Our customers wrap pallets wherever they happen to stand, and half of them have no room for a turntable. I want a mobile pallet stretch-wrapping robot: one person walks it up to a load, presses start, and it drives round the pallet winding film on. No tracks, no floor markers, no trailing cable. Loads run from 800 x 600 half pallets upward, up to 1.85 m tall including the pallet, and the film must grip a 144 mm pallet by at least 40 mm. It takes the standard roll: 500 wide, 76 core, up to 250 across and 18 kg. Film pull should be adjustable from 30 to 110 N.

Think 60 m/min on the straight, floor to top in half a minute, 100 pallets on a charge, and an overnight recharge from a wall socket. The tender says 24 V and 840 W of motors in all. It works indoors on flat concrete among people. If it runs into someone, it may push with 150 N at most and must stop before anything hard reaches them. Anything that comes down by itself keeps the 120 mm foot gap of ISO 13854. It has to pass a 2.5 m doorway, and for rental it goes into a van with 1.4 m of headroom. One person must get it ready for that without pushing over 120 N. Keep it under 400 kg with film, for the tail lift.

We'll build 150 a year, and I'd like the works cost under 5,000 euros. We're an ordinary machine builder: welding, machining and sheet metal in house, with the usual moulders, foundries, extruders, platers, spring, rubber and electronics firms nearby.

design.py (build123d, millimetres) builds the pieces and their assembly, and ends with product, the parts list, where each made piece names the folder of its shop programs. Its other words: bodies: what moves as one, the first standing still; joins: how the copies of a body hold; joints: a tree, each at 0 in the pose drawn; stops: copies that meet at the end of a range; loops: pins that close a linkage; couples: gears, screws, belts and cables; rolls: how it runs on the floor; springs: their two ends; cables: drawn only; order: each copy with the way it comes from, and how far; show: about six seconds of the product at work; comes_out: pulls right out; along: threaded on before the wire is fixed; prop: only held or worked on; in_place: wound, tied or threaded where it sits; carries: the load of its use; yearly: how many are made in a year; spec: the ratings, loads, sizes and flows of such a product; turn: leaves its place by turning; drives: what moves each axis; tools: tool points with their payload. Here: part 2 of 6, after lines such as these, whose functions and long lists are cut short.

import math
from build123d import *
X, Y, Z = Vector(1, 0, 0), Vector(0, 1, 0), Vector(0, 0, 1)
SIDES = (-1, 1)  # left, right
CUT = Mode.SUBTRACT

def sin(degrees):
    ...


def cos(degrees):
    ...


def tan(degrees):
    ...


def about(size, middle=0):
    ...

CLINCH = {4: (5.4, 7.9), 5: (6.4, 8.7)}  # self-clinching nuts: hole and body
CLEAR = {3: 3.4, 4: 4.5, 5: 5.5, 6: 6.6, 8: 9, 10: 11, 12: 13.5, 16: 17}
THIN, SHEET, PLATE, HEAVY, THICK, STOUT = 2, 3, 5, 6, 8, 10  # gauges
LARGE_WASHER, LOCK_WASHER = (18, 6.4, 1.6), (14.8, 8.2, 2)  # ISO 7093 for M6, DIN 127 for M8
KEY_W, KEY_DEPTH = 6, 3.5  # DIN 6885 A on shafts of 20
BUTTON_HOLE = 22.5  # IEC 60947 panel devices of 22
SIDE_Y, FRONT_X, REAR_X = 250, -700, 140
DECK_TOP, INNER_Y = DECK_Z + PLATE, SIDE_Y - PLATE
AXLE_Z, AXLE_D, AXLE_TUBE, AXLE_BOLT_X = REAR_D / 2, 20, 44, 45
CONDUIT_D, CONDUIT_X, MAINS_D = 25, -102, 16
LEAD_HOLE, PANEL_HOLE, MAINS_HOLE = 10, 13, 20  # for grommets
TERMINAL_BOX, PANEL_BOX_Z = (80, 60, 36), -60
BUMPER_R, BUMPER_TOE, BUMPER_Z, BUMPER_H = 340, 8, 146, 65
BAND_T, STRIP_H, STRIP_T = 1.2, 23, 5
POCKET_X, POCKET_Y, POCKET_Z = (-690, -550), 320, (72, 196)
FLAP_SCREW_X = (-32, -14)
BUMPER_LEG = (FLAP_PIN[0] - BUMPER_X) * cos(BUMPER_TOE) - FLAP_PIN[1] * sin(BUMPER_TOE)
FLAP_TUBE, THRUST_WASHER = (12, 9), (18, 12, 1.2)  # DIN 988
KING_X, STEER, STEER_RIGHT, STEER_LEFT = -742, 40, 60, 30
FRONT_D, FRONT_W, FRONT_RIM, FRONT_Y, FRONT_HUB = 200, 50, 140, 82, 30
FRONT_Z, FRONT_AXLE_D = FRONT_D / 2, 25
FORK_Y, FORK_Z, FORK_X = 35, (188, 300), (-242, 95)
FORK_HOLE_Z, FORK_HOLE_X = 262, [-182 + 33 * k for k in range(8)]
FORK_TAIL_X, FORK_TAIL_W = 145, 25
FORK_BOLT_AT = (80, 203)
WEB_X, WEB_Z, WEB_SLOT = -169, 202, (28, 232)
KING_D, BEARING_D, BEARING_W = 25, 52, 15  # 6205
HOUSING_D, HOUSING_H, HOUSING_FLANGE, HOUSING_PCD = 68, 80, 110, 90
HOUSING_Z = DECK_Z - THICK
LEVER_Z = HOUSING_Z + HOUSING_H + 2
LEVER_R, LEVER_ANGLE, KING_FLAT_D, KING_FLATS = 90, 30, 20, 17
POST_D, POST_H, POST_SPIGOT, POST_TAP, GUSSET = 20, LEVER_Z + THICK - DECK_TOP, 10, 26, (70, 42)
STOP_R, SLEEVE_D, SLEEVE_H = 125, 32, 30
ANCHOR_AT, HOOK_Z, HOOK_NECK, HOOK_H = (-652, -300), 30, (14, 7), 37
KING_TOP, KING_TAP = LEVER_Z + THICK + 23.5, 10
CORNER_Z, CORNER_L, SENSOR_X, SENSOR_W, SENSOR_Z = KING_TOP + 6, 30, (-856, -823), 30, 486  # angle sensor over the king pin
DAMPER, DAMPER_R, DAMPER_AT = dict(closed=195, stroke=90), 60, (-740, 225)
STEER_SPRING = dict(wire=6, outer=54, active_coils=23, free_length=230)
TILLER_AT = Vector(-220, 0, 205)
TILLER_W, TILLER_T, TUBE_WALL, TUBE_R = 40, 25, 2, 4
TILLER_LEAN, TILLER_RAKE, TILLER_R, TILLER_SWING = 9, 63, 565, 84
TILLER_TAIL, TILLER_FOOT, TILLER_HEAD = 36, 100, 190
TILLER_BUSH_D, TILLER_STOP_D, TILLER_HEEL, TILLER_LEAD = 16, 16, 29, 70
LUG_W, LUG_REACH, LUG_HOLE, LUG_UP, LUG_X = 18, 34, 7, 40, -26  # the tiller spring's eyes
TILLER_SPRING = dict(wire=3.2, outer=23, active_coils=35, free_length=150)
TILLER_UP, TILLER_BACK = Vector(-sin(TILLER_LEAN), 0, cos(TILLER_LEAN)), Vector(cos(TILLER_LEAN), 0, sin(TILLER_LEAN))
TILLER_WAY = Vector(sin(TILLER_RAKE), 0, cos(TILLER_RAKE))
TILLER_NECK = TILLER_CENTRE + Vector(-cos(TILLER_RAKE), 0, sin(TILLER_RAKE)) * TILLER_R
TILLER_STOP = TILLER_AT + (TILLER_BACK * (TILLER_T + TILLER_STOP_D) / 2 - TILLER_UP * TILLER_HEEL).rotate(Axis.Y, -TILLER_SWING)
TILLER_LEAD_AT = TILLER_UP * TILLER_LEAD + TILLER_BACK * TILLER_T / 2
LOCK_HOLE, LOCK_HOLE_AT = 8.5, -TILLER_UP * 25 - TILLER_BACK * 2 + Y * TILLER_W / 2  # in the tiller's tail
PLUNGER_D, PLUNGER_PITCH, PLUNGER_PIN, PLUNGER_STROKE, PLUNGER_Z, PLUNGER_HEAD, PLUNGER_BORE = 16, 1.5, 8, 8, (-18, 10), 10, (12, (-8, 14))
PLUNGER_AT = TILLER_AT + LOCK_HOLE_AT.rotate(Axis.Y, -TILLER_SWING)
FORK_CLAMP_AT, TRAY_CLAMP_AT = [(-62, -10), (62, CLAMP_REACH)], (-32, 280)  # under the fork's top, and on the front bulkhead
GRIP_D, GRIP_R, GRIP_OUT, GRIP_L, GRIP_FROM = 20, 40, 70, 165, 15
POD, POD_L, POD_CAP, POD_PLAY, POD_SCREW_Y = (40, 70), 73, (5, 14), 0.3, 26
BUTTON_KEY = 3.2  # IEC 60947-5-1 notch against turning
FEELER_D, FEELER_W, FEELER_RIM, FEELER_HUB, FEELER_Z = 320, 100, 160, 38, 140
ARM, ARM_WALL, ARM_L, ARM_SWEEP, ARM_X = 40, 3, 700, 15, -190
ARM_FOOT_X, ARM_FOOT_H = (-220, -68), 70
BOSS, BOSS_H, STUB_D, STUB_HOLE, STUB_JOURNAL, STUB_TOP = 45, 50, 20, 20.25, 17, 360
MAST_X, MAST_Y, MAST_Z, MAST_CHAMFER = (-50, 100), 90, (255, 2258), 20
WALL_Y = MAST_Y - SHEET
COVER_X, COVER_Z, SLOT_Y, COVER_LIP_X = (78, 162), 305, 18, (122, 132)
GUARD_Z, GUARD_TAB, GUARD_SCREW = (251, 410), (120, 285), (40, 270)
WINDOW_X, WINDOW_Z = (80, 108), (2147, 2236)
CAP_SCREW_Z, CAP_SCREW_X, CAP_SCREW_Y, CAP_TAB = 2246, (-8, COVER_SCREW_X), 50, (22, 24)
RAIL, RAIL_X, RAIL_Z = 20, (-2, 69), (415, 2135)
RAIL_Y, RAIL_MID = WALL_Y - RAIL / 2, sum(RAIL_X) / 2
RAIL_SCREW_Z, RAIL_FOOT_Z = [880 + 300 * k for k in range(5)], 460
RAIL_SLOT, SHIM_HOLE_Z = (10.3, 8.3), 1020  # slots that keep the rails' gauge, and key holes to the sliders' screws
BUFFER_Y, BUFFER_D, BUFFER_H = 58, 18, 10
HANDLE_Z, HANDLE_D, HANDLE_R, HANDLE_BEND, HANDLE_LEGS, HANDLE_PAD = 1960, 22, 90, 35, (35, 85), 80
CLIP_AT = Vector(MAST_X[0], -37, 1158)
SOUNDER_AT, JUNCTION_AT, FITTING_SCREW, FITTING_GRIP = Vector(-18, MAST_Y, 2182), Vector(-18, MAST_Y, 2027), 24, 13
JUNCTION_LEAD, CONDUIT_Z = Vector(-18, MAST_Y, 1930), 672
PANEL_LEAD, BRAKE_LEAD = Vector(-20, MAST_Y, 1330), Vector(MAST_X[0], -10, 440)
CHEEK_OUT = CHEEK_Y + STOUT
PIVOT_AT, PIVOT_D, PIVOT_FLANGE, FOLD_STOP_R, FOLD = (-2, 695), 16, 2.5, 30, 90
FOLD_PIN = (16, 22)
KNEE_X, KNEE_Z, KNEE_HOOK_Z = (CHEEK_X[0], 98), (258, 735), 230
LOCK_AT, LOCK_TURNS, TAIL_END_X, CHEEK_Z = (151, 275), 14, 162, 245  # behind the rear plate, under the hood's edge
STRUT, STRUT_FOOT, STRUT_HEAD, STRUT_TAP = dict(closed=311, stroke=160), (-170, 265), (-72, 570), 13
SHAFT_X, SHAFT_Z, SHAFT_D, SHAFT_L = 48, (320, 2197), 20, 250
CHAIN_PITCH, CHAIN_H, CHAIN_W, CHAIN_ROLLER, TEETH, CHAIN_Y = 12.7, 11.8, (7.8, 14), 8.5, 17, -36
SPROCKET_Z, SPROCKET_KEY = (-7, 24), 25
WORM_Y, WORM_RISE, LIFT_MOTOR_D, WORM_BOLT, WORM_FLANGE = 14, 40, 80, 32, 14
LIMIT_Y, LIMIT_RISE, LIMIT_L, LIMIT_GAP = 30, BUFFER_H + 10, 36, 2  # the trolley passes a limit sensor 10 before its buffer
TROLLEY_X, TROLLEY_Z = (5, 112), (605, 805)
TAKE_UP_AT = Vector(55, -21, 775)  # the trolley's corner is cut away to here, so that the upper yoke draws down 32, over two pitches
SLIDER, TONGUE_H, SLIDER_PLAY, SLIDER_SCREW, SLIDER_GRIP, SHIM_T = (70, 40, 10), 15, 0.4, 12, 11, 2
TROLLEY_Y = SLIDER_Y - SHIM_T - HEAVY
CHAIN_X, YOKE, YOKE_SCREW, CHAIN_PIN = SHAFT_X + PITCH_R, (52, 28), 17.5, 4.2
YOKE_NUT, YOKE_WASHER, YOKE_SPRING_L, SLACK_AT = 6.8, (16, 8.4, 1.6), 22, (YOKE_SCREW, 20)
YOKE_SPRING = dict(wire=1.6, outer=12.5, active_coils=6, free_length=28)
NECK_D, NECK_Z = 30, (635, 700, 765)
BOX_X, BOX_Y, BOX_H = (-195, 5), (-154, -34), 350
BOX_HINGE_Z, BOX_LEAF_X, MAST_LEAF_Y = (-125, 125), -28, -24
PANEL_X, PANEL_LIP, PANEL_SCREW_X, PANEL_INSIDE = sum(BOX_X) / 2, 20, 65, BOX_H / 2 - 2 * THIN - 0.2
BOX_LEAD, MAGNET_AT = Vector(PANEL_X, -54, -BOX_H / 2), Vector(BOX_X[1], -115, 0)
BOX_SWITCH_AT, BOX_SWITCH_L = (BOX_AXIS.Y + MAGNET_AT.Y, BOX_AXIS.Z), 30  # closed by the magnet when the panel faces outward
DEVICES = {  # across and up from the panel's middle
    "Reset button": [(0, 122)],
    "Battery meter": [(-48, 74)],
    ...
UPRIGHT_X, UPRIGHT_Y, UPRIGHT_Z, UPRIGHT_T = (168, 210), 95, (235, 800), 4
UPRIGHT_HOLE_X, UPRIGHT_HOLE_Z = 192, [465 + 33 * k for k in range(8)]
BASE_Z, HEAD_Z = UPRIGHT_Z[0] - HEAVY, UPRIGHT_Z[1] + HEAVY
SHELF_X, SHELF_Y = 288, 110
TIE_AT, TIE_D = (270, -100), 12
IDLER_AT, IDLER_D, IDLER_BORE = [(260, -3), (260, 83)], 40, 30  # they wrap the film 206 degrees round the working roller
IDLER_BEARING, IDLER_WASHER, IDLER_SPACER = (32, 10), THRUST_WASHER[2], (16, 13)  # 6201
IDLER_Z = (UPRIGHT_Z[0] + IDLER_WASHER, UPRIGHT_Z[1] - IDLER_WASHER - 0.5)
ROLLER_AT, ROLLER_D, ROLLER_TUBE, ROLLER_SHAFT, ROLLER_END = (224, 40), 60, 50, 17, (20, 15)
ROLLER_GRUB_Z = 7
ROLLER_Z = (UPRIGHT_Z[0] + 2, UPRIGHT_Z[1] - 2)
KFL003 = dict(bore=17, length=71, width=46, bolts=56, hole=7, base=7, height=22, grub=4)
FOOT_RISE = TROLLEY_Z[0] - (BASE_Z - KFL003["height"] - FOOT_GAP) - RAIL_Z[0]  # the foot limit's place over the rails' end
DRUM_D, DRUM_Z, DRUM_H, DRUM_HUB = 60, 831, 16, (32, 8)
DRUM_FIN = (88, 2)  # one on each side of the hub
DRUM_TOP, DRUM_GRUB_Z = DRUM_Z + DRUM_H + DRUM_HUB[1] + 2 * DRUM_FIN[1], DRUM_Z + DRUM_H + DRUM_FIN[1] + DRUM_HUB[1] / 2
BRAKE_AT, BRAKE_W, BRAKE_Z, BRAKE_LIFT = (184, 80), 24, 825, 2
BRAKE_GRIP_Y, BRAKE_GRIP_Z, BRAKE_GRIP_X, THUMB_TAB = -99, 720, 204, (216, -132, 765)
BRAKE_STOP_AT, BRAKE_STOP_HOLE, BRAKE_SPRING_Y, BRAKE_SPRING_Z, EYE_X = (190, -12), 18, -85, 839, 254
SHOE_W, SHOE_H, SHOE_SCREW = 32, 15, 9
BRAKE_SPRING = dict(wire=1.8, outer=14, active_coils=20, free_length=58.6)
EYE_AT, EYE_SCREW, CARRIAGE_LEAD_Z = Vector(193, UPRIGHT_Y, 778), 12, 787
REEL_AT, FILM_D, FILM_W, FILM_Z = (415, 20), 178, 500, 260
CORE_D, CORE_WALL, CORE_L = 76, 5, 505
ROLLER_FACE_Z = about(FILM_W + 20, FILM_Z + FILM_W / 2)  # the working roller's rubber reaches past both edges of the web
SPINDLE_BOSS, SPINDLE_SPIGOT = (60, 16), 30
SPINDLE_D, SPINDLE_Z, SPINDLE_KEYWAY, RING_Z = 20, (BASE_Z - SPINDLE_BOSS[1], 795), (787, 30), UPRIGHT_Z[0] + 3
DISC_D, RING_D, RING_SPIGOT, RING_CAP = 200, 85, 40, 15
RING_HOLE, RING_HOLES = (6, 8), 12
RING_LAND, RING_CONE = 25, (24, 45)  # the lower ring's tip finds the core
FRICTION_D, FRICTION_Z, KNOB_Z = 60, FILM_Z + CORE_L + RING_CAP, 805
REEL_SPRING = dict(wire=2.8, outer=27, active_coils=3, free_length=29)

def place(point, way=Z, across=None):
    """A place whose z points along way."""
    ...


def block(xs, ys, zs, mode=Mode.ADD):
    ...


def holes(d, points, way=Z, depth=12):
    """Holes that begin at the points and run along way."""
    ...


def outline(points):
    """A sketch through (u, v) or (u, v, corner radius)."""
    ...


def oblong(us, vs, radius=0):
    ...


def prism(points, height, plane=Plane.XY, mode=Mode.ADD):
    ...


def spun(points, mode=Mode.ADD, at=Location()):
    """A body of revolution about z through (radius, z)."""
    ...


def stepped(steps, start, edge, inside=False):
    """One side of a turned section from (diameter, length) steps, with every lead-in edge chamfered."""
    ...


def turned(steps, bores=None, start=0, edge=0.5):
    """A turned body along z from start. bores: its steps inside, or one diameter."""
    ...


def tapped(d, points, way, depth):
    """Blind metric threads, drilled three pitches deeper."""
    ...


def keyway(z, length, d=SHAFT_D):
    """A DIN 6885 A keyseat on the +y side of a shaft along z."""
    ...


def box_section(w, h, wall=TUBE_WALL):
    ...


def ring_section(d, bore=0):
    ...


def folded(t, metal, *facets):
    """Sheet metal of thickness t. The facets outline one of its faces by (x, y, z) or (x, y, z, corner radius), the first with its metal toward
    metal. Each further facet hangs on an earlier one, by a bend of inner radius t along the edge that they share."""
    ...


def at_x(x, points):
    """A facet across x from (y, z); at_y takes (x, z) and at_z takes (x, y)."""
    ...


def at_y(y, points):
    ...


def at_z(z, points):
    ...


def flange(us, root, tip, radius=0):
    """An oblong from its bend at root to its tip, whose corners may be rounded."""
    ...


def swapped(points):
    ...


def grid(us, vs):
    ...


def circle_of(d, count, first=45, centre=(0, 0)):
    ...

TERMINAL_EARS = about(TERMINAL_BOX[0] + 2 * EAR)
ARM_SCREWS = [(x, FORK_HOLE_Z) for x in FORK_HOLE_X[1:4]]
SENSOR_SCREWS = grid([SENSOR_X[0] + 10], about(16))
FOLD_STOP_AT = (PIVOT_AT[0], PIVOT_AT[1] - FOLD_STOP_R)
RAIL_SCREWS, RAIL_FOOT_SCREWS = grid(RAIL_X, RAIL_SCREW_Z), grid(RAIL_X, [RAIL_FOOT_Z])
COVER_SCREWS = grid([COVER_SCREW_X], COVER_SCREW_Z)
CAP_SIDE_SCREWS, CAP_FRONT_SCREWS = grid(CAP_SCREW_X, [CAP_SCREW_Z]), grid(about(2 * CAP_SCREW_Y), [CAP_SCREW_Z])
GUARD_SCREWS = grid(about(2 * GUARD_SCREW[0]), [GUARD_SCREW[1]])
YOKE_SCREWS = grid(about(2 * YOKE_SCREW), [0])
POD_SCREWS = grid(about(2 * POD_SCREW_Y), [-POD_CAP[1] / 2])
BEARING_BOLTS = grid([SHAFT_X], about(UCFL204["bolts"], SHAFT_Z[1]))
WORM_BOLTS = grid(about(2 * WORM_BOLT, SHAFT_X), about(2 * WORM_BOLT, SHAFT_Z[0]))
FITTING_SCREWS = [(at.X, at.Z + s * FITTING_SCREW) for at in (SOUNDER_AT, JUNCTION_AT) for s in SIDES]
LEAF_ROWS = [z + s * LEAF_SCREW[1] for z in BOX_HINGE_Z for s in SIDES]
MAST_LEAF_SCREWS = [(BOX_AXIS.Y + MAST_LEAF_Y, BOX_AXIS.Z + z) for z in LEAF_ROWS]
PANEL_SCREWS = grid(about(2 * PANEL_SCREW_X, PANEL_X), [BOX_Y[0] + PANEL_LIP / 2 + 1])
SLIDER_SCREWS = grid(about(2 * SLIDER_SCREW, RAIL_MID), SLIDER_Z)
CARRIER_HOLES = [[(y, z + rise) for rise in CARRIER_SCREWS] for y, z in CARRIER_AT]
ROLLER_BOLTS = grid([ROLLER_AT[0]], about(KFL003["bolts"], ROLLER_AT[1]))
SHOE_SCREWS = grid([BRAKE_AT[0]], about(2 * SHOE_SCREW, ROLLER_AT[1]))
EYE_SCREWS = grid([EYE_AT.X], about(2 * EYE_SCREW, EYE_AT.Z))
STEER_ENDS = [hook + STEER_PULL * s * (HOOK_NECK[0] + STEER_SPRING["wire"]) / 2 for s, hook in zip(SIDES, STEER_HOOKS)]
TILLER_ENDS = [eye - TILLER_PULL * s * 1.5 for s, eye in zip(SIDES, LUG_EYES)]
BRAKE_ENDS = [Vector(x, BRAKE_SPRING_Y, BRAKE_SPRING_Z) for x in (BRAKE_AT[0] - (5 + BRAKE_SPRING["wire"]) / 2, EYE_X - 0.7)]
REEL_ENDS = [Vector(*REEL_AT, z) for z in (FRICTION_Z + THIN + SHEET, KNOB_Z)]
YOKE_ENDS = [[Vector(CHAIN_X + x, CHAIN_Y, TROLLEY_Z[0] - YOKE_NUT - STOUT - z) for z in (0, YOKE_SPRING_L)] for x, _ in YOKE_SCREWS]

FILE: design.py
def make_flap_tube():
    """Bolted tight in the pocket; the flap turns on it"""
    with BuildPart() as part:
        extrude(ring_section(*FLAP_TUBE), POCKET_Z[1] - POCKET_Z[0] - 2 * SHEET)
    return part.part


def hoop(radius, t, height, leg):
    """A strip round the bumper's centre, with two straight legs that toe in."""
    with BuildSketch() as plan:
        with BuildLine():
            out, back = Vector(sin(BUMPER_TOE), cos(BUMPER_TOE)), Vector(cos(BUMPER_TOE), -sin(BUMPER_TOE))
            for r in (radius, radius + t):
                ThreePointArc(out * r, (-r, 0), (out.X * r, -out.Y * r))
            end = [out * radius, out * radius + back * leg, out * (radius + t) + back * leg, out * (radius + t)]
            for s in SIDES:
                Polyline([(p.X, s * p.Y) for p in end])
        make_face()
    extrude(plan.sketch, height / 2, both=True)


def make_bumper_band():
    """It gives 300 mm at 130 N, and springs back."""
    with BuildPart() as part:
        hoop(BUMPER_R, BAND_T, BUMPER_H, BUMPER_LEG)
        for s in SIDES:
            out, back = Vector(sin(BUMPER_TOE), s * cos(BUMPER_TOE)), Vector(cos(BUMPER_TOE), -s * sin(BUMPER_TOE))
            holes(CLEAR[5], [out * BUMPER_R + back * (BUMPER_LEG + x) for x in FLAP_SCREW_X], out)
    return part.part


def make_bumper_strip():
    with BuildPart() as part:
        hoop(BUMPER_R + BAND_T, STRIP_T, STRIP_H, BUMPER_LEG - 15)
    return part.part


# ---------------------------------------------------------------- steering

def fork_side():
    low, top = FORK_Z
    prism([(FORK_X[0], low, 12), (-50, low, 10), (-28, FRONT_Z - 28, 20), (28, FRONT_Z - 28, 20), (50, low, 10), (FORK_X[1], low, 5), (FORK_X[1], top),
           (FORK_X[0] + 20, top), (FORK_X[0], low + 35)], PLATE)
    holes(FRONT_AXLE_D + 0.3, [(0, FRONT_Z)])
    holes(CLEAR[8], grid(FORK_HOLE_X, [FORK_HOLE_Z]) + [FORK_BOLT_AT])
    holes(10.3, [(TILLER_AT.X, TILLER_AT.Z)])
    holes(TILLER_STOP_D + 0.3, [(TILLER_STOP.X, TILLER_STOP.Z)])


def make_fork_side():
    with BuildPart() as part:
        fork_side()
    return part.part


def make_fork_lock_side():
    """On the right, tapped for the plunger that locks the tiller down"""
    with BuildPart() as part:
        fork_side()
        holes(PLUNGER_D, [(PLUNGER_AT.X, PLUNGER_AT.Z)])
    return part.part


def make_fork_top():
    """The raised tiller rests on its front edge, and its tail swings between the steering stops."""
    with BuildPart() as part:
        nose = TILLER_AT.X - (FORK_Z[1] - THICK - TILLER_AT.Z) * tan(TILLER_LEAN) + TILLER_T / 2 / cos(TILLER_LEAN)
        half = [(nose, FORK_Y), (FORK_X[1], FORK_Y), (FORK_X[1], FORK_TAIL_W / 2, 5), (FORK_TAIL_X, FORK_TAIL_W / 2, 3)]
        prism(half + [(p[0], -p[1], *p[2:]) for p in reversed(half)], THICK)
        holes(KING_D + 0.3, [(0, 0)])
        holes(5, FORK_CLAMP_AT)
    return part.part


def make_fork_web():
    """Shares the feeler arm's moment between the fork's sides; the tiller's spring passes through it"""
    with BuildPart() as part:
        top = FORK_Z[1] - THICK
        half = [(FORK_Y, WEB_Z), (FORK_Y, top), (WEB_SLOT[0] / 2, top), (WEB_SLOT[0] / 2, WEB_SLOT[1], 8)]
        prism(half + [(-p[0], *p[1:]) for p in reversed(half)], THICK)
    return part.part


def make_fork_spacer():
    """Bolted between the fork's sides at their tail."""
    with BuildPart() as part:
        extrude(ring_section(*FLAP_TUBE), 2 * FORK_Y)
    return part.part


def make_king_pin():
    """From the fork's top upward: weld spigot, collar, seat for two 6205, flats for the lever, M16, and M6 for the sensor's magnet"""
    with BuildPart() as part:
        seat = LEVER_Z - HOUSING_Z - 0.5
        turned([(KING_D, THICK), (33, HOUSING_Z - FORK_Z[1]), (KING_D, seat), (KING_FLAT_D, THICK), (13, 4), (16, 20)], start=-THICK, edge=1)
        flats = HOUSING_Z - FORK_Z[1] + seat
        for s in SIDES:
            block(about(KING_D), (s * KING_FLATS / 2, s * KING_D), (flats, flats + THICK), CUT)
        tapped(6, [(0, 0, KING_TOP - FORK_Z[1])], -Z, KING_TAP)
    return part.part


def make_bearing_housing():
    """Its flange bears on the deck from below"""
    with BuildPart() as part:
        seat = (BEARING_D - 0.02, BEARING_W)  # N7 for 6205
        turned([(HOUSING_FLANGE, THICK), (HOUSING_D, HOUSING_H - THICK)], [seat, (46, HOUSING_H - 2 * BEARING_W), seat])
        holes(8, circle_of(HOUSING_PCD, 4), Z, THICK)
    return part.part


def make_bearing_spacer():
    """Between the inner rings"""
    with BuildPart() as part:
        turned([(32, HOUSING_H - 2 * BEARING_W)], KING_D + 1)
    return part.part


def make_spring_lever():
    """On the king pin's flats: the spring pulls its long arm, and the damper holds its short one"""
    with BuildPart() as part:
        half = [(LEVER_R + 15, 13, 12), (0, 26, 20), (-DAMPER_R - 15, 13, 12)]
        prism(half + [(p[0], -p[1], p[2]) for p in reversed(half)], THICK)
        with BuildSketch():
            Circle(KING_FLAT_D / 2 + 0.1)
            Rectangle(KING_D, KING_FLATS + 0.2, mode=Mode.INTERSECT)
        extrude(amount=THICK, mode=CUT)
        holes(10.3, [(LEVER_R, 0)])
        holes(10, [(-DAMPER_R, 0)])
    return part.part


def make_sensor_bracket():
    """Holds the angle sensor over the king pin's end"""
    with BuildPart() as part:
        foot, across = DECK_TOP + SHEET, about(SENSOR_W)
        folded(SHEET, -Z, at_z(foot, swapped(flange(across, SENSOR_X[1], SENSOR_X[0], 4))), at_x(SENSOR_X[1], oblong(across, (foot, SENSOR_Z))),
               at_z(SENSOR_Z, swapped(flange(across, SENSOR_X[1], KING_X + 15, 8))))
        holes(CLEAR[5], at_z(DECK_TOP, SENSOR_SCREWS))
        holes(12.4, [(KING_X, 0, SENSOR_Z)], -Z)
    return part.part


def make_post():
    """Welded into the deck: two carry the steering stops, and two anchor the spring and the damper"""
    with BuildPart() as part:
        turned([(POST_SPIGOT, PLATE), (POST_D, POST_H)], start=-PLATE)
        tapped(10, [(0, 0, POST_H)], -Z, POST_TAP)
    return part.part


def make_post_gusset():
    """Spreads a post's moment over the deck"""
    with BuildPart() as part:
        root, toe = POST_D / 2, POST_D / 2 + GUSSET[0]
        prism([(root, 0), (toe, 0), (toe, 6), (root + 6, GUSSET[1]), (root, GUSSET[1])], PLATE, Plane.XZ.offset(-PLATE / 2))
    return part.part


def make_stop_sleeve():
    """Rubber face of a steering stop"""
    with BuildPart() as part:
        extrude(ring_section(SLEEVE_D, POST_D), SLEEVE_H)
    return part.part


def make_hook_sleeve():
    """On an M10 screw; the steering spring's hook lies in its neck"""
    with BuildPart() as part:
        below = HOOK_Z - HOOK_NECK[1] / 2
        turned([(POST_D, below), HOOK_NECK, (POST_D, HOOK_H - below - HOOK_NECK[1])], 10.2)
    return part.part


def coil(sizes, ends, hooks=False):
    """A spring as a plain tube, with its hooks as far as the middle of their wire."""
    with BuildPart() as part:
        wire, mean, length = sizes["wire"], sizes["outer"] - sizes["wire"], (ends[1] - ends[0]).length
        reach = mean - wire / 2 if hooks else 0
        extrude(Plane.XY.offset(reach) * ring_section(mean + wire, mean - wire), length - 2 * reach)
        for z, way in ((0, 1), (length, -1)) if hooks else ():
            with BuildLine(Plane.XZ) as hook:
                loop = ThreePointArc((mean / 2, z + way * mean / 2), (0, z), (-mean / 2, z + way * mean / 2))
                Line(loop @ 1, loop @ 1 + Z * way * mean / 2)
            sweep(Plane((mean / 2, 0, z + way * mean / 2), z_dir=Z) * ring_section(wire - 0.1), hook.line)
        block(about(2 * mean), about(2 * mean), (0, length), Mode.INTERSECT)
    return part.part


def make_steering_spring():
    """Steers toward the load with 40 N m on the lap (about 100 N at the feeler), and 55 when the fork is straight"""
    return coil(STEER_SPRING, STEER_ENDS, hooks=True)


def make_front_axle():
    with BuildPart() as part:
        journal, end = 2 * FRONT_HUB + 0.4, FRONT_Y + FRONT_HUB + 0.4
        turned([(AXLE_D - 0.05, journal), (FRONT_AXLE_D, 2 * (FRONT_Y - FRONT_HUB)), (AXLE_D - 0.05, journal)], start=-end)
        for s in SIDES:
            tapped(8, [(0, 0, s * end)], Z * -s, 18)
    return part.part


def make_end_washer():
    """Keeps a wheel on its axle."""
    with BuildPart() as part:
        extrude(ring_section(30, CLEAR[8]), SHEET)
    return part.part


def make_tiller():
    with BuildPart() as part:
        foot = -TILLER_UP * TILLER_TAIL
        with BuildLine() as path:
            Line(foot, TILLER_UP * TILLER_FOOT)
            TangentArc(TILLER_UP * TILLER_FOOT, TILLER_NECK, tangent=TILLER_UP)
            Line(TILLER_NECK, TILLER_NECK + TILLER_WAY * TILLER_HEAD)
        sweep(Plane(foot, x_dir=TILLER_BACK, z_dir=TILLER_UP) * box_section(TILLER_T, TILLER_W), path.line)
        holes(TILLER_BUSH_D, [Y * -TILLER_W / 2], Y, TILLER_W)
        holes(LEAD_HOLE, [TILLER_LEAD_AT], -TILLER_BACK, 5)  # the button lead leaves here
        holes(LOCK_HOLE, [LOCK_HOLE_AT], -Y, 5)
    return part.part


def make_tiller_bush():
    """Welded through the tiller's foot"""
    with BuildPart() as part:
        turned([(TILLER_BUSH_D - 0.1, 2 * FORK_Y - 0.6)], 10.2, start=0.3 - FORK_Y)
    return part.part


def make_tiller_stop():
    """Meets the tail of the lowered tiller, with its hole before the plunger"""
    with BuildPart() as part:
        extrude(ring_section(TILLER_STOP_D), FORK_Y + PLATE, both=True)
    return part.part


def make_tiller_eye():
    """One is welded to the tiller's back and one under the fork's top; the tiller's spring hooks into them"""
    with BuildPart() as part:
        prism(swapped(flange(about(LUG_W), 0, LUG_REACH + LUG_W / 2, 8)), PLATE, Plane.XY.offset(-PLATE / 2))
        holes(LUG_HOLE, [(LUG_REACH, 0, -PLATE / 2)])
    return part.part


def make_tiller_spring():
    """Raises the tiller from any angle when it is let go"""
    return coil(TILLER_SPRING, TILLER_ENDS, hooks=True)


def make_grip():
    """One half of the tiller's loop."""
    with BuildPart() as part:
        with BuildLine() as path:
            FilletPolyline((0, 0), (0, GRIP_OUT), (GRIP_L, GRIP_OUT), (GRIP_L, 0), radius=GRIP_R)
        sweep(Plane.XZ * ring_section(GRIP_D, GRIP_D - 2 * TUBE_WALL), path.line)
    return part.part


def make_pod_floor():
    """Between the tiller's end and its pod; the button's lead passes through."""
    with BuildPart() as part:
        prism(oblong(about(POD[0]), about(POD[1]), TUBE_R), SHEET)
        holes(LEAD_HOLE, [(0, 0)])
    return part.part


def make_pod():
    with BuildPart() as part:
        extrude(box_section(*POD), POD_L)
        holes(CLEAR[4], [(POD[0] / 2, y, POD_L + z) for y, z in POD_SCREWS], -X, 2 * TUBE_WALL)  # underneath
    return part.part


def make_pod_cap():
    """A panel for a standard 22 mm twin button, whose nut and contact blocks lie between its two lugs."""
    with BuildPart() as part:
        across, along = (size - 2 * TUBE_WALL - 2 * POD_PLAY for size in POD)
        prism(oblong(*(about(size) for size in POD), TUBE_R), POD_CAP[0])
        for s in SIDES:
            prism(oblong(about(across), sorted((s * (2 * POD_SCREW_Y - along / 2), s * along / 2)), TUBE_R), POD_CAP[1], Plane.XY.offset(-POD_CAP[1]))
        chamfer(part.edges().group_by(Axis.Z)[0], 0.5)
        holes(BUTTON_HOLE, [(0, 0)], Z, POD_CAP[0])
        holes(BUTTON_KEY, [(0, BUTTON_HOLE / 2)], Z, POD_CAP[0])
        tapped(4, at_x(across / 2, POD_SCREWS), -X, 12)
    return part.part


def make_arm_foot():
    """Three M8 hold the feeler arm to the fork"""
    with BuildPart() as part:
        prism(oblong(ARM_FOOT_X, about(ARM_FOOT_H, FORK_HOLE_Z), 5), STOUT)
        holes(CLEAR[8], ARM_SCREWS)
        holes(STOUT, [(ARM_X, FORK_HOLE_Z)])  # vents the tube
    return part.part


def make_feeler_arm():
    """Mitred onto its foot"""
    with BuildPart() as part:
        extrude(Plane.YZ.offset(-ARM) * box_section(ARM, ARM, ARM_WALL), ARM_L + ARM)
        split(bisect_by=Plane((0, 0, 0), z_dir=(cos(ARM_SWEEP), -sin(ARM_SWEEP), 0)))
    return part.part


def make_feeler_boss():
    """Clamps the feeler's axle at the chosen height"""
    with BuildPart() as part:
        Box(BOSS, BOSS, BOSS_H)
        holes(STUB_HOLE, [(0, 0, -BOSS_H / 2)], Z, BOSS_H)
        holes(8, [(BOSS / 2, 0, 0)], -X, BOSS / 2)
    return part.part


def make_feeler_axle():
    with BuildPart() as part:
        turned([(STUB_JOURNAL - 0.05, 2 * FEELER_HUB + 0.4), (STUB_D, STUB_TOP - FEELER_Z - FEELER_HUB)], start=-FEELER_HUB - 0.2)
        tapped(8, [(0, 0, -FEELER_HUB - 0.2)], Z, 18)
    return part.part


# ---------------------------------------------------------------- mast

def mast_plan(gap=0):
    """The right half of the mast's inner face, from the front."""
    chamfer_leg = MAST_CHAMFER - (SHEET + gap) * (2 - math.sqrt(2))
    front, side = MAST_X[0] + SHEET + gap, WALL_Y - gap
    return [(front, side - chamfer_leg), (front + chamfer_leg, side), (MAST_X[1], side)]


def make_mast():
    with BuildPart() as part:
        def wall(a, b):
            return at_z(MAST_Z[0], [a, b]) + at_z(MAST_Z[1], [b, a])

        left, right = ([(x, s * y) for x, y in mast_plan()] for s in SIDES)
        folded(SHEET, -X, wall(left[0], right[0]), *[wall(a, b) for half in (left, right) for a, b in zip(half, half[1:])])
        block((WINDOW_X[0], MAST_X[1]), about(2 * MAST_Y), WINDOW_Z, CUT)
        with BuildSketch(Plane.XZ):
            with Locations(*RAIL_SCREWS):
                SlotOverall(*RAIL_SLOT, rotation=90)
        extrude(amount=MAST_Y, both=True, mode=CUT)
        for d, points in ((CLEAR[8], [*RAIL_FOOT_SCREWS, PIVOT_AT]), (CLINCH[5][0], COVER_SCREWS), (CLEAR[5], CAP_SIDE_SCREWS),
                          (CLEAR[10], BEARING_BOLTS), (30, [(SHAFT_X, SHAFT_Z[1])])):
            holes(d, at_y(-MAST_Y, points), Y, 2 * MAST_Y)
        for d, points in ((CLEAR[8], WORM_BOLTS), (3, FITTING_SCREWS), (LEAD_HOLE, grid(about(2 * SLIDER_SCREW, RAIL_MID), [SHIM_HOLE_Z])),
                          (LEAD_HOLE, [(at.X, at.Z) for at in (SOUNDER_AT, JUNCTION_AT, JUNCTION_LEAD)]), (PANEL_HOLE, [(PANEL_LEAD.X, PANEL_LEAD.Z)])):
            holes(d, at_y(MAST_Y, points), -Y, SHEET)
        for d, points in ((LIFT_MOTOR_D + 4, [(WORM_Y, SHAFT_Z[0] + WORM_RISE)]), (CONDUIT_D + 1, [(0, CONDUIT_Z)]), (CLEAR[10], [(0, HANDLE_Z)]),
                          (CLEAR[5], MAST_LEAF_SCREWS + CAP_FRONT_SCREWS + [(CLIP_AT.Y, CLIP_AT.Z)]), (CLINCH[5][0], GUARD_SCREWS),
                          (3, grid(TERMINAL_EARS, [CONDUIT_Z])), (LEAD_HOLE, [(BRAKE_LEAD.Y, BRAKE_LEAD.Z)]), (12, [BOX_SWITCH_AT])):
            holes(d, at_x(MAST_X[0], points), X, SHEET)
    return part.part


def make_mast_cap():
    with BuildPart() as part:
        under, tip, (front, corner, _) = MAST_Z[1] - SHEET, MAST_Z[1] - CAP_TAB[1], mast_plan(SHEET + 0.2)
        half = [front, corner, (COVER_X[1] - THIN - 1, corner[1])]
        tabs = [at_y(s * corner[1], flange(about(CAP_TAB[0], x), under, tip, 3)) for s in SIDES for x in CAP_SCREW_X]
        tabs += [at_x(front[0], flange(about(CAP_TAB[0], s * CAP_SCREW_Y), under, tip, 3)) for s in SIDES]
        folded(SHEET, Z, at_z(under, half + [(x, -y) for x, y in reversed(half)]), *tabs)
        holes(CLINCH[5][0], at_y(-MAST_Y, CAP_SIDE_SCREWS), Y, 2 * MAST_Y)
        holes(CLINCH[5][0], at_x(MAST_X[0], CAP_FRONT_SCREWS), X)
    return part.part


def mast_cover(side, lip_x):
    face, back, edge, zs = side * MAST_Y, COVER_X[1] - THIN, side * (SLOT_Y + THIN), (COVER_Z, MAST_Z[1])
    folded(THIN, Y * side, at_y(face, oblong((COVER_X[0], back), zs)), at_x(back, oblong((face, edge), zs)),
           at_y(edge, oblong((back, lip_x), (GUARD_Z[1] + 5, MAST_Z[1] - 2 * SHEET))))
    wall = (face, face + side * THIN)
    block((COVER_X[0], WINDOW_X[1]), wall, WINDOW_Z, CUT)
    block((COVER_X[0], KNEE_X[1] + 6), wall, (COVER_Z, KNEE_Z[1] + 5), CUT)  # round the hinge plate
    holes(CLEAR[5], at_y(face, COVER_SCREWS + CAP_SIDE_SCREWS[1:]), Y * side)


def make_mast_cover_left():
    """Its inward lip keeps fingers from the chain. With the cap off it lifts past the cheek and comes away, to set the chain."""
    with BuildPart() as part:
        mast_cover(-1, COVER_LIP_X[0])
    return part.part


def make_mast_cover_right():
    """The energy chain hangs behind its inward lip, on flush studs, since the carriage passes close by its back."""
    with BuildPart() as part:
        mast_cover(1, COVER_LIP_X[1])
        holes(4, at_x(COVER_X[1], CARRIER_HOLES[1]), -X)
    return part.part


def make_foot_guard():
    """Closes the mast under and behind the drive sprocket, and backs the covers' lower ends"""
    with BuildPart() as part:
        ends, across = (MAST_X[0], COVER_X[1] - THIN - 0.5 - SHEET), about(2 * WALL_Y)
        folded(SHEET, -Z, at_z(GUARD_Z[0], oblong(ends, across)), at_x(ends[0], flange(about(GUARD_TAB[0]), GUARD_Z[0], GUARD_TAB[1], 5)),
               at_x(ends[1], flange(across, *GUARD_Z, 5)))
        holes(CLEAR[5], at_x(ends[0], GUARD_SCREWS), -X)
    return part.part


def make_handle_pad():
    """Welded inside the mast behind the handle"""
    with BuildPart() as part:
        prism(oblong(about(HANDLE_PAD), about(HANDLE_PAD), 5), PLATE)
        holes(CLEAR[10], [(0, 0)])
    return part.part

def hinge_plate(screws):
    """Welded to the mast behind the cheek. The stop pin runs in its notch, the gas spring pulls its ear, and the hook at its tail
    meets the rear plate when the mast is upright"""
    front, (x, z), top = KNEE_X[0] + MAST_CHAMFER, STRUT_HEAD, COVER_Z - 5
    tail = [(REAR_X, KNEE_Z[0]), (REAR_X, KNEE_HOOK_Z, 3), (TAIL_END_X, KNEE_HOOK_Z, 5), (TAIL_END_X, top, 5), (KNEE_X[1], top)]
    ear = [(KNEE_X[0], z + 15), (x - 15, z + 15, 14), (x - 15, z - 12, 14), (front, z - 70)]
    prism([(front, KNEE_Z[0], 5), *tail, (KNEE_X[1], KNEE_Z[1], 10), (KNEE_X[0], KNEE_Z[1], 10), *ear], STOUT)
    r = FOLD_PIN[0] / 2
    with BuildSketch() as notch:
        add(outline(oblong((KNEE_X[0] - 10, PIVOT_AT[0] + r + 2), (FOLD_STOP_AT[1] - r - 2, PIVOT_AT[1] + r), 5)))
        with Locations(PIVOT_AT):
            Circle(FOLD_STOP_R - r - 0.5, mode=CUT)
    extrude(notch.sketch, STOUT, mode=CUT)
    holes(PIVOT_D, [PIVOT_AT])
    holes(10, [STRUT_HEAD])
    holes(CLEAR[10], [LOCK_AT])
    with Locations(*at_z(STOUT, screws)):
        CounterSinkHole(CLEAR[8] / 2, 9, counter_sink_angle=90)


def make_hinge_plate_left():
    with BuildPart() as part:
        hinge_plate(RAIL_FOOT_SCREWS)
    return part.part


def make_hinge_plate_right():
    """It also backs the wall that the lift's reducer is bolted to."""
    with BuildPart() as part:
        hinge_plate(RAIL_FOOT_SCREWS + WORM_BOLTS)
        mirror(about=Plane.XY, mode=Mode.REPLACE)
    return part.part


def make_pivot_bush():
    """Seated in the hinge plate and bolted to the front rail; it turns in the cheek."""
    with BuildPart() as part:
        turned([(PIVOT_D - 0.1, CHEEK_OUT + 0.5 - MAST_Y), (22, PIVOT_FLANGE)], 8.4)
    return part.part


def make_rail():
    """Bright square bar; a slider runs between two"""
    with BuildPart() as part:
        block(about(RAIL), about(RAIL), RAIL_Z)
        holes(8, [(0, -RAIL / 2, z) for z in [RAIL_FOOT_Z, PIVOT_AT[1], *RAIL_SCREW_Z]], Y, RAIL)
        for z, way in zip(RAIL_Z, (Z, -Z)):
            tapped(6, [(0, 0, z)], way, 14)
    return part.part


RAIL_REACH, RAIL_HOLES = RAIL_X[1] - RAIL_MID + RAIL / 2, [(x - RAIL_MID, 0) for x in RAIL_X]


def make_end_bar():
    """Across the ends of the left rails, with a buffer"""
    with BuildPart() as part:
        inner = BUFFER_Y - RAIL_Y - 12
        prism([(-RAIL_REACH, 9.5, 3), (-RAIL_REACH, -10, 3), (-10, inner, 3), (10, inner, 3), (RAIL_REACH, -10, 3), (RAIL_REACH, 9.5, 3)], THICK)
        holes(CLEAR[6], RAIL_HOLES)
        holes(8, [(0, BUFFER_Y - RAIL_Y)])
    return part.part


def make_limit_bracket():
    """Across the ends of the right rails. Its sensor looks sideways at the trolley, so that an overrun cannot strike it; the lower one also holds
    the foot limit"""
    with BuildPart() as part:
        root, half_w = LIMIT_Y - RAIL_Y, 14
        half = [(RAIL_REACH, 9.5, 3), (RAIL_REACH, -10, 3), (half_w, -18), (half_w, root)]
        folded(PLATE, -Z, at_z(0, half + [(-p[0], *p[1:]) for p in reversed(half)]), at_y(root, flange(about(2 * half_w), 0, FOOT_RISE + 13, 5)))
        holes(CLEAR[6], RAIL_HOLES, -Z)
        holes(8.4, at_y(root, grid([0], (LIMIT_RISE, FOOT_RISE))), -Y)
    return part.part


def make_top_shaft():
    with BuildPart() as part:
        turned([(SHAFT_D, SHAFT_L)], start=-SHAFT_L / 2, edge=1)
        keyway(sum(SPROCKET_Z) / 2 - CHAIN_Y, SPROCKET_KEY)
    return part.part


def make_mast_handle():
    """To steady the mast when it is raised or folded."""
    with BuildPart() as part:
        with BuildLine() as path:
            root = Line((0, 0), (-HANDLE_LEGS[0], 0))
            bend = JernArc(root @ 1, root % 1, HANDLE_R, -HANDLE_BEND)
            Line(bend @ 1, bend @ 1 + (bend % 1) * HANDLE_LEGS[1])
        sweep(Plane.YZ * ring_section(HANDLE_D), path.line)
        chamfer(part.faces().filter_by(GeomType.PLANE).edges(), 1)
        tapped(10, [(0, 0, 0)], -X, 20)
    return part.part


def make_trolley():
    """Runs inside the mast"""
    with BuildPart() as part:
        legs = [at_y(s * TROLLEY_Y, swapped(flange(TROLLEY_Z, TROLLEY_X[1], TROLLEY_X[0], 3))) for s in SIDES]
        folded(HEAVY, X, at_x(TROLLEY_X[1], oblong(about(2 * TROLLEY_Y), TROLLEY_Z)), *legs)
        prism(oblong((TAKE_UP_AT.X, COVER_X[1]), (-MAST_Y, TAKE_UP_AT.Y)), TROLLEY_Z[1] - TAKE_UP_AT.Z, Plane.XY.offset(TAKE_UP_AT.Z), CUT)
        holes(6, at_y(-MAST_Y, SLIDER_SCREWS), Y, 2 * MAST_Y)
        holes(20.3, at_x(TROLLEY_X[1], grid([0], NECK_Z)), X)
        holes(4, at_x(TROLLEY_X[1], CARRIER_HOLES[0]), X)
    return part.part


def make_chain_lug():
    """Welded into the trolley's corner at each end; a chain yoke's screws pull on it"""
    with BuildPart() as part:
        leg, web, front, cut = -TROLLEY_Y - CHAIN_Y, TROLLEY_X[1] - CHAIN_X, -YOKE[0] / 2 - 2, HEAVY + 1
        gap, deep = CHAIN_H / 2 + 1.5, CHAIN_W[1] / 2 + 1.5
        prism([(front, leg), (-gap, leg), (-gap, deep, 2), (gap, deep, 2), (gap, leg), (web - cut, leg), (web, leg + cut), (web, SLACK_AT[1] + 12), (5, SLACK_AT[1] + 12, 5),
               (front, 16, 5)], THICK)
        holes(8, YOKE_SCREWS)
        holes(8.4, [SLACK_AT])
    return part.part


def make_chain_yoke():
    """The chain's end link is pinned in its window, in line between two screws; the slack sensor looks at the lower one's tab"""
    with BuildPart() as part:
        (left, right), (near, far), tab = about(YOKE[0]), about(YOKE[1]), (-SLACK_AT[0] + 8.5, SLACK_AT[1] + 6)
        prism([(left, near, 4), (right, near, 4), (right, far, 4), (tab[0], far), (*tab, 4), (left, tab[1], 4)], STOUT)
        prism(oblong(about(CHAIN_H + 1), about(CHAIN_W[1] + 1), 1), STOUT, mode=CUT)
        holes(CLEAR[8], YOKE_SCREWS)
        holes(CHAIN_PIN, [(0, -YOKE[1] / 2, STOUT / 2)], Y, YOKE[1])
    return part.part


def make_yoke_spring():
    """The pair holds the lower yoke up with 100 N, and lets it leave the sensor at 140"""
    return coil(YOKE_SPRING, YOKE_ENDS[0])


def make_neck():
    """Reaches from the trolley through the slot between the covers"""
    with BuildPart() as part:
        length = UPRIGHT_X[0] - TROLLEY_X[1] - HEAVY
        turned([(20, HEAVY), (NECK_D, length)], start=-HEAVY)
        tapped(10, [(0, 0, length)], -Z, 20)
    return part.part


def make_slider():
    """Its tongue runs between the rails, and its flange on them"""
    with BuildPart() as part:
        tongue = RAIL_X[1] - RAIL_X[0] - RAIL - 2 * SLIDER_PLAY
        block(about(SLIDER[0]), about(SLIDER[1]), (0, SLIDER[2]))
        prism(oblong(about(tongue), about(SLIDER[1]), 3), SLIDER[2] + TONGUE_H)
        holes(CLEAR[6], grid(about(2 * SLIDER_SCREW), [0]), Z, SLIDER_GRIP)
        holes(LARGE_WASHER[0] + 1, at_z(SLIDER_GRIP, grid(about(2 * SLIDER_SCREW), [0])), Z, TONGUE_H)
    return part.part


def make_slider_shim():
    """Sets the side play. With the slider's screws slackened through the mast's key holes, it draws out to the rear"""
    with BuildPart() as part:
        prism(oblong(about(SLIDER[0] - 4), about(SLIDER[1] - 4), 2), SHIM_T)
        holes(CLEAR[6], [(SLIDER_SCREW, 0)])
        block((-SLIDER[0], SLIDER_SCREW), about(CLEAR[6]), (0, SHIM_T), CUT)
    return part.part


def make_control_box():
    with BuildPart() as part:
        xs, zs, back = (BOX_X[0] + THIN, BOX_X[1] - THIN), about(BOX_H - 2 * THIN), BOX_Y[1] - THIN
        upright = [at_x(x, swapped(flange((zs[0] + 1.2, zs[1] - 1.2), back, BOX_Y[0]))) for x in xs]
        level = [at_z(z, flange((xs[0] + 1.2, xs[1] - 1.2), back, BOX_Y[0])) for z in zs]
        folded(THIN, Y, at_y(back, oblong(xs, zs)), *level, *upright)
        holes(CLEAR[5], at_y(back, grid([BOX_LEAF_X], LEAF_ROWS)), Y)
        holes(CLEAR[3], at_y(back, [(PANEL_X + u, PANEL_BOX_Z) for u in TERMINAL_EARS]), Y)
        holes(CLEAR[4], [MAGNET_AT], -X)
        holes(PANEL_HOLE, [BOX_LEAD])
        holes(CLEAR[4], at_z(-BOX_H / 2, PANEL_SCREWS), Z, BOX_H)
    return part.part


def make_control_panel():
    with BuildPart() as part:
        xs, zs, face = (BOX_X[0] + THIN + 0.3, BOX_X[1] - THIN - 0.3), about(2 * PANEL_INSIDE), BOX_Y[0] + THIN
        folded(THIN, -Y, at_y(face, oblong(xs, zs)), *[at_z(z, flange(xs, face, BOX_Y[0] + PANEL_LIP, 3)) for z in zs])
        holes(BUTTON_HOLE, [(PANEL_X + u, BOX_Y[0], v) for points in DEVICES.values() for u, v in points], Y)
        holes(CLINCH[4][0], at_z(-BOX_H / 2, PANEL_SCREWS), Z, BOX_H)
    return part.part


# ---------------------------------------------------------------- film carriage

def make_upright():
    with BuildPart() as part:
        web, leg = UPRIGHT_X[0] + UPRIGHT_T, UPRIGHT_Y - UPRIGHT_T
        folded(UPRIGHT_T, -X, at_x(web, oblong(about(2 * leg), UPRIGHT_Z)), *[at_y(s * leg, oblong((web, UPRIGHT_X[1]), UPRIGHT_Z)) for s in SIDES])
        holes(9, at_y(-UPRIGHT_Y, grid([UPRIGHT_HOLE_X], UPRIGHT_HOLE_Z)), Y, 2 * UPRIGHT_Y)
        holes(CLEAR[10], at_x(UPRIGHT_X[0], grid([0], NECK_Z)), X)
        holes(LEAD_HOLE, [(UPRIGHT_X[0], 0, CARRIAGE_LEAD_Z)], X)
        holes(4, at_y(UPRIGHT_Y, EYE_SCREWS), -Y)
        holes(8, [EYE_AT], -Y)
    return part.part


def roller_holes(z):
    holes(CLEAR[6], at_z(z, IDLER_AT + [TIE_AT]))
    holes(ROLLER_SHAFT + 3, at_z(z, [ROLLER_AT]))
    holes(6, at_z(z, ROLLER_BOLTS))


def make_base_plate():
    with BuildPart() as part:
        x, y = REEL_AT
        prism([(UPRIGHT_X[0], -SHELF_Y, 5), (SHELF_X, -SHELF_Y, 20), (x + 45, y - 25, 25), (x + 45, y + 25, 25), (SHELF_X, SHELF_Y, 20), (UPRIGHT_X[0], SHELF_Y, 5)], HEAVY)
        roller_holes(0)
        holes(SPINDLE_SPIGOT + 0.3, [REEL_AT])
    return part.part


def make_head_plate():
    """Its turned-up ear holds the brake's tension screw, out of the way of a full roll of 250."""
    with BuildPart() as part:
        plan = [(UPRIGHT_X[0], -UPRIGHT_Y), (UPRIGHT_X[1] + 10, -UPRIGHT_Y), (TIE_AT[0] - 20, -SHELF_Y), (SHELF_X + 10, -SHELF_Y), (SHELF_X + 10, -60),
                (IDLER_AT[0][0] + 14, -30), (IDLER_AT[1][0] + 14, UPRIGHT_Y, 10), (UPRIGHT_X[0], UPRIGHT_Y)]
        folded(HEAVY, -Z, at_z(HEAD_Z, plan), at_x(SHELF_X + 10, flange(about(30, BRAKE_SPRING_Y), HEAD_Z, BRAKE_SPRING_Z + 14, 8)))
        roller_holes(UPRIGHT_Z[1])
        holes(6, at_z(UPRIGHT_Z[1], [BRAKE_AT]))
        holes(8.2, at_z(UPRIGHT_Z[1], [BRAKE_STOP_AT]))
        holes(CLEAR[6], [(SHELF_X + 10, BRAKE_SPRING_Y, BRAKE_SPRING_Z)], X)
    return part.part


def make_tie_rod():
    """Ground bar, h6: one ties the plates together, and two are the idlers' axles."""
    with BuildPart() as part:
        length = UPRIGHT_Z[1] - UPRIGHT_Z[0]
        turned([(TIE_D, length)])
        tapped(6, [(0, 0, 0)], Z, 14)
        tapped(6, [(0, 0, length)], -Z, 14)
    return part.part


def make_idler_tube():
    with BuildPart() as part:
        length, seat = IDLER_Z[1] - IDLER_Z[0], (IDLER_BEARING[0] - 0.02, IDLER_BEARING[1])  # N7 for 6201
        turned([(IDLER_D, length)], [seat, (IDLER_BORE, length - 2 * seat[1]), seat])
    return part.part


def make_idler_spacer():
    """Between the inner rings"""
    with BuildPart() as part:
        extrude(ring_section(*IDLER_SPACER), IDLER_Z[1] - IDLER_Z[0] - 2 * IDLER_BEARING[1] - 0.3)
    return part.part


def make_roller_tube():
    """The working roller, which the film drags round against the brake"""
    with BuildPart() as part:
        extrude(ring_section(ROLLER_TUBE, ROLLER_TUBE - 2 * TUBE_WALL), ROLLER_Z[1] - ROLLER_Z[0] - 2 * ROLLER_END[0])
    return part.part


def make_roller_sleeve():
    with BuildPart() as part:
        extrude(ring_section(ROLLER_D, ROLLER_TUBE), ROLLER_FACE_Z[1] - ROLLER_FACE_Z[0])
    return part.part


def make_roller_end():
    """Welded into the tube, with a set screw on the shaft"""
    with BuildPart() as part:
        turned([(ROLLER_TUBE, ROLLER_END[0]), (ROLLER_TUBE - 2 * TUBE_WALL - 0.3, ROLLER_END[1])], ROLLER_SHAFT + 0.25)
        holes(6, [(0, ROLLER_TUBE / 2, ROLLER_GRUB_Z)], -Y, ROLLER_TUBE / 2)
    return part.part


def make_roller_shaft():
    """In two KFL003, with the brake drum on its top"""
    with BuildPart() as part:
        turned([(ROLLER_SHAFT, DRUM_TOP - BASE_Z + KFL003["height"])], edge=1)
    return part.part


def make_brake_drum():
    """Its fins shed the heat of stretching the film."""
    with BuildPart() as part:
        turned([(DRUM_D, DRUM_H), DRUM_FIN, DRUM_HUB, DRUM_FIN], ROLLER_SHAFT + 0.1, edge=0.3)
        holes(6, [(0, DRUM_HUB[0] / 2, DRUM_GRUB_Z - DRUM_Z)], -Y, DRUM_HUB[0] / 2)
    return part.part


def make_brake_lever():
    """The tab of its hanging grip, pushed toward the mast with 50 N, frees the roller for threading."""
    with BuildPart() as part:
        xs, grip = about(BRAKE_W, BRAKE_AT[0]), (BRAKE_AT[0] - BRAKE_W / 2, BRAKE_GRIP_X)
        plan = [(xs[0], BRAKE_AT[1] + 14, 10), (xs[0], BRAKE_GRIP_Y), (grip[1], BRAKE_GRIP_Y), (grip[1], BRAKE_STOP_AT[1] + 10), (xs[1], BRAKE_STOP_AT[1] + 24), (xs[1], BRAKE_AT[1] + 14, 10)]
        x, y, z = THUMB_TAB
        hanging = [(grip[0], BRAKE_Z), (grip[1], BRAKE_Z), (grip[1], z), (x, z), (x, BRAKE_GRIP_Z), (grip[0], BRAKE_GRIP_Z, 10)]
        folded(PLATE, Z, at_z(BRAKE_Z, plan), at_y(BRAKE_GRIP_Y, hanging), at_x(x, swapped(flange((BRAKE_GRIP_Z, z), BRAKE_GRIP_Y, y, 8))))
        holes(12.2, at_z(BRAKE_Z, [BRAKE_AT]))
        shift = (BRAKE_AT[1] - BRAKE_STOP_AT[1]) * sin(BRAKE_LIFT) - (BRAKE_STOP_HOLE - 8) / 2
        holes(BRAKE_STOP_HOLE, [Vector(*BRAKE_STOP_AT, BRAKE_Z) + X * shift])  # round the stop screw, with room for the shoe's wear
        holes(CLEAR[5], at_z(BRAKE_Z, SHOE_SCREWS))
        holes(5, [(BRAKE_AT[0], BRAKE_SPRING_Y, BRAKE_Z)])
        holes(14, [(sum(grip) / 2, BRAKE_GRIP_Y, BRAKE_GRIP_Z + z) for z in (25, 55)], -Y)
    return part.part


def make_brake_post():
    """The lever's pivot"""
    with BuildPart() as part:
        turned([(20, BRAKE_Z - HEAD_Z - 0.1), (12, PLATE + 0.4)], CLEAR[6])
    return part.part


def make_brake_shoe():
    """Friction laminate"""
    with BuildPart() as part:
        drum = ROLLER_AT[0] - BRAKE_AT[0]
        prism(oblong((-10, drum - DRUM_D / 2 + 3), about(SHOE_W), 2), SHOE_H)
        holes(DRUM_D, [(drum, 0)], Z, SHOE_H)
        holes(5, grid([0], about(2 * SHOE_SCREW)), Z, SHOE_H)
    return part.part


def make_brake_spring():
    """42 N as set, four times that at the shoe, brake the film with 60 N; the tension screw sets that from 25 to 130."""
    return coil(BRAKE_SPRING, BRAKE_ENDS, hooks=True)


def make_spindle():
    """M12 above for the knob, and a keyway that keeps the pressure disc from turning it and lets it follow a core as short as the film"""
    with BuildPart() as part:
        turned([(SPINDLE_D, SPINDLE_Z[1] - SPINDLE_Z[0]), (9.4, 4), (12, 23)], edge=1)
        keyway(SPINDLE_KEYWAY[0] - SPINDLE_Z[0], SPINDLE_KEYWAY[1])
    return part.part


def make_spindle_boss():
    """Welded under the base plate; the spindle stands in it on a set screw."""
    with BuildPart() as part:
        turned([SPINDLE_BOSS, (SPINDLE_SPIGOT, HEAVY)], SPINDLE_D + 0.1)
        holes(8, [(0, SPINDLE_BOSS[0] / 2, SPINDLE_BOSS[1] / 2)], -Y, SPINDLE_BOSS[0] / 2)
    return part.part


def tommy_holes(z):
    """Round a core ring's rim."""
    r, depth = RING_HOLE[0] / 2, RING_HOLE[1]
    for x, y in circle_of(RING_D, RING_HOLES, 180 / RING_HOLES):
        spun([(0, 0), (r, 0), (r, depth), (0, depth + r / tan(59))], CUT, place((x, y, z), (-x, -y, 0)))


def make_lower_ring():
    with BuildPart() as part:
        rim, core = FILM_Z - THIN - RING_Z, (CORE_D - 0.5) / 2
        top = rim + RING_LAND + RING_CONE[1]
        spun([*stepped([(RING_D, rim)], 0, 1), (core, rim), (core, rim + RING_LAND), (RING_CONE[0] / 2, top), *stepped([(SPINDLE_D + 0.3, top)], 0, 1, True)[::-1]])
        tommy_holes(rim / 2)
    return part.part


def make_reel_disc():
    with BuildPart() as part:
        extrude(ring_section(DISC_D, CORE_D), THIN)
    return part.part


def make_upper_ring():
    with BuildPart() as part:
        turned([(RING_D, RING_CAP), (CORE_D - 0.5, RING_SPIGOT)], SPINDLE_D + 0.3, edge=1)
        tommy_holes(RING_CAP / 2)
    return part.part


def make_friction_washer():
    """Pressed with 130 N, it stops the roll from running on and keeps the film tight on the working roller"""
    with BuildPart() as part:
        extrude(ring_section(FRICTION_D, SPINDLE_D + 0.5), THIN)
    return part.part


def make_pressure_disc():
    """Its tongue slides in the spindle's keyway"""
    with BuildPart() as part:
        extrude(ring_section(FRICTION_D, SPINDLE_D + 0.5), SHEET)
        block(about(KEY_W - 0.6), (SPINDLE_D / 2 - KEY_DEPTH + 0.6, SPINDLE_D), (0, SHEET))
    return part.part


def make_reel_spring():
    return coil(REEL_SPRING, REEL_ENDS)


# ---------------------------------------------------------------- standard parts

FLATS = {3: 5.5, 4: 7, 5: 8, 6: 10, 8: 13, 10: 16, 12: 18, 16: 24}
SOCKET = {3: 2, 4: 2.5, 5: 3, 6: 4, 8: 5, 10: 6}
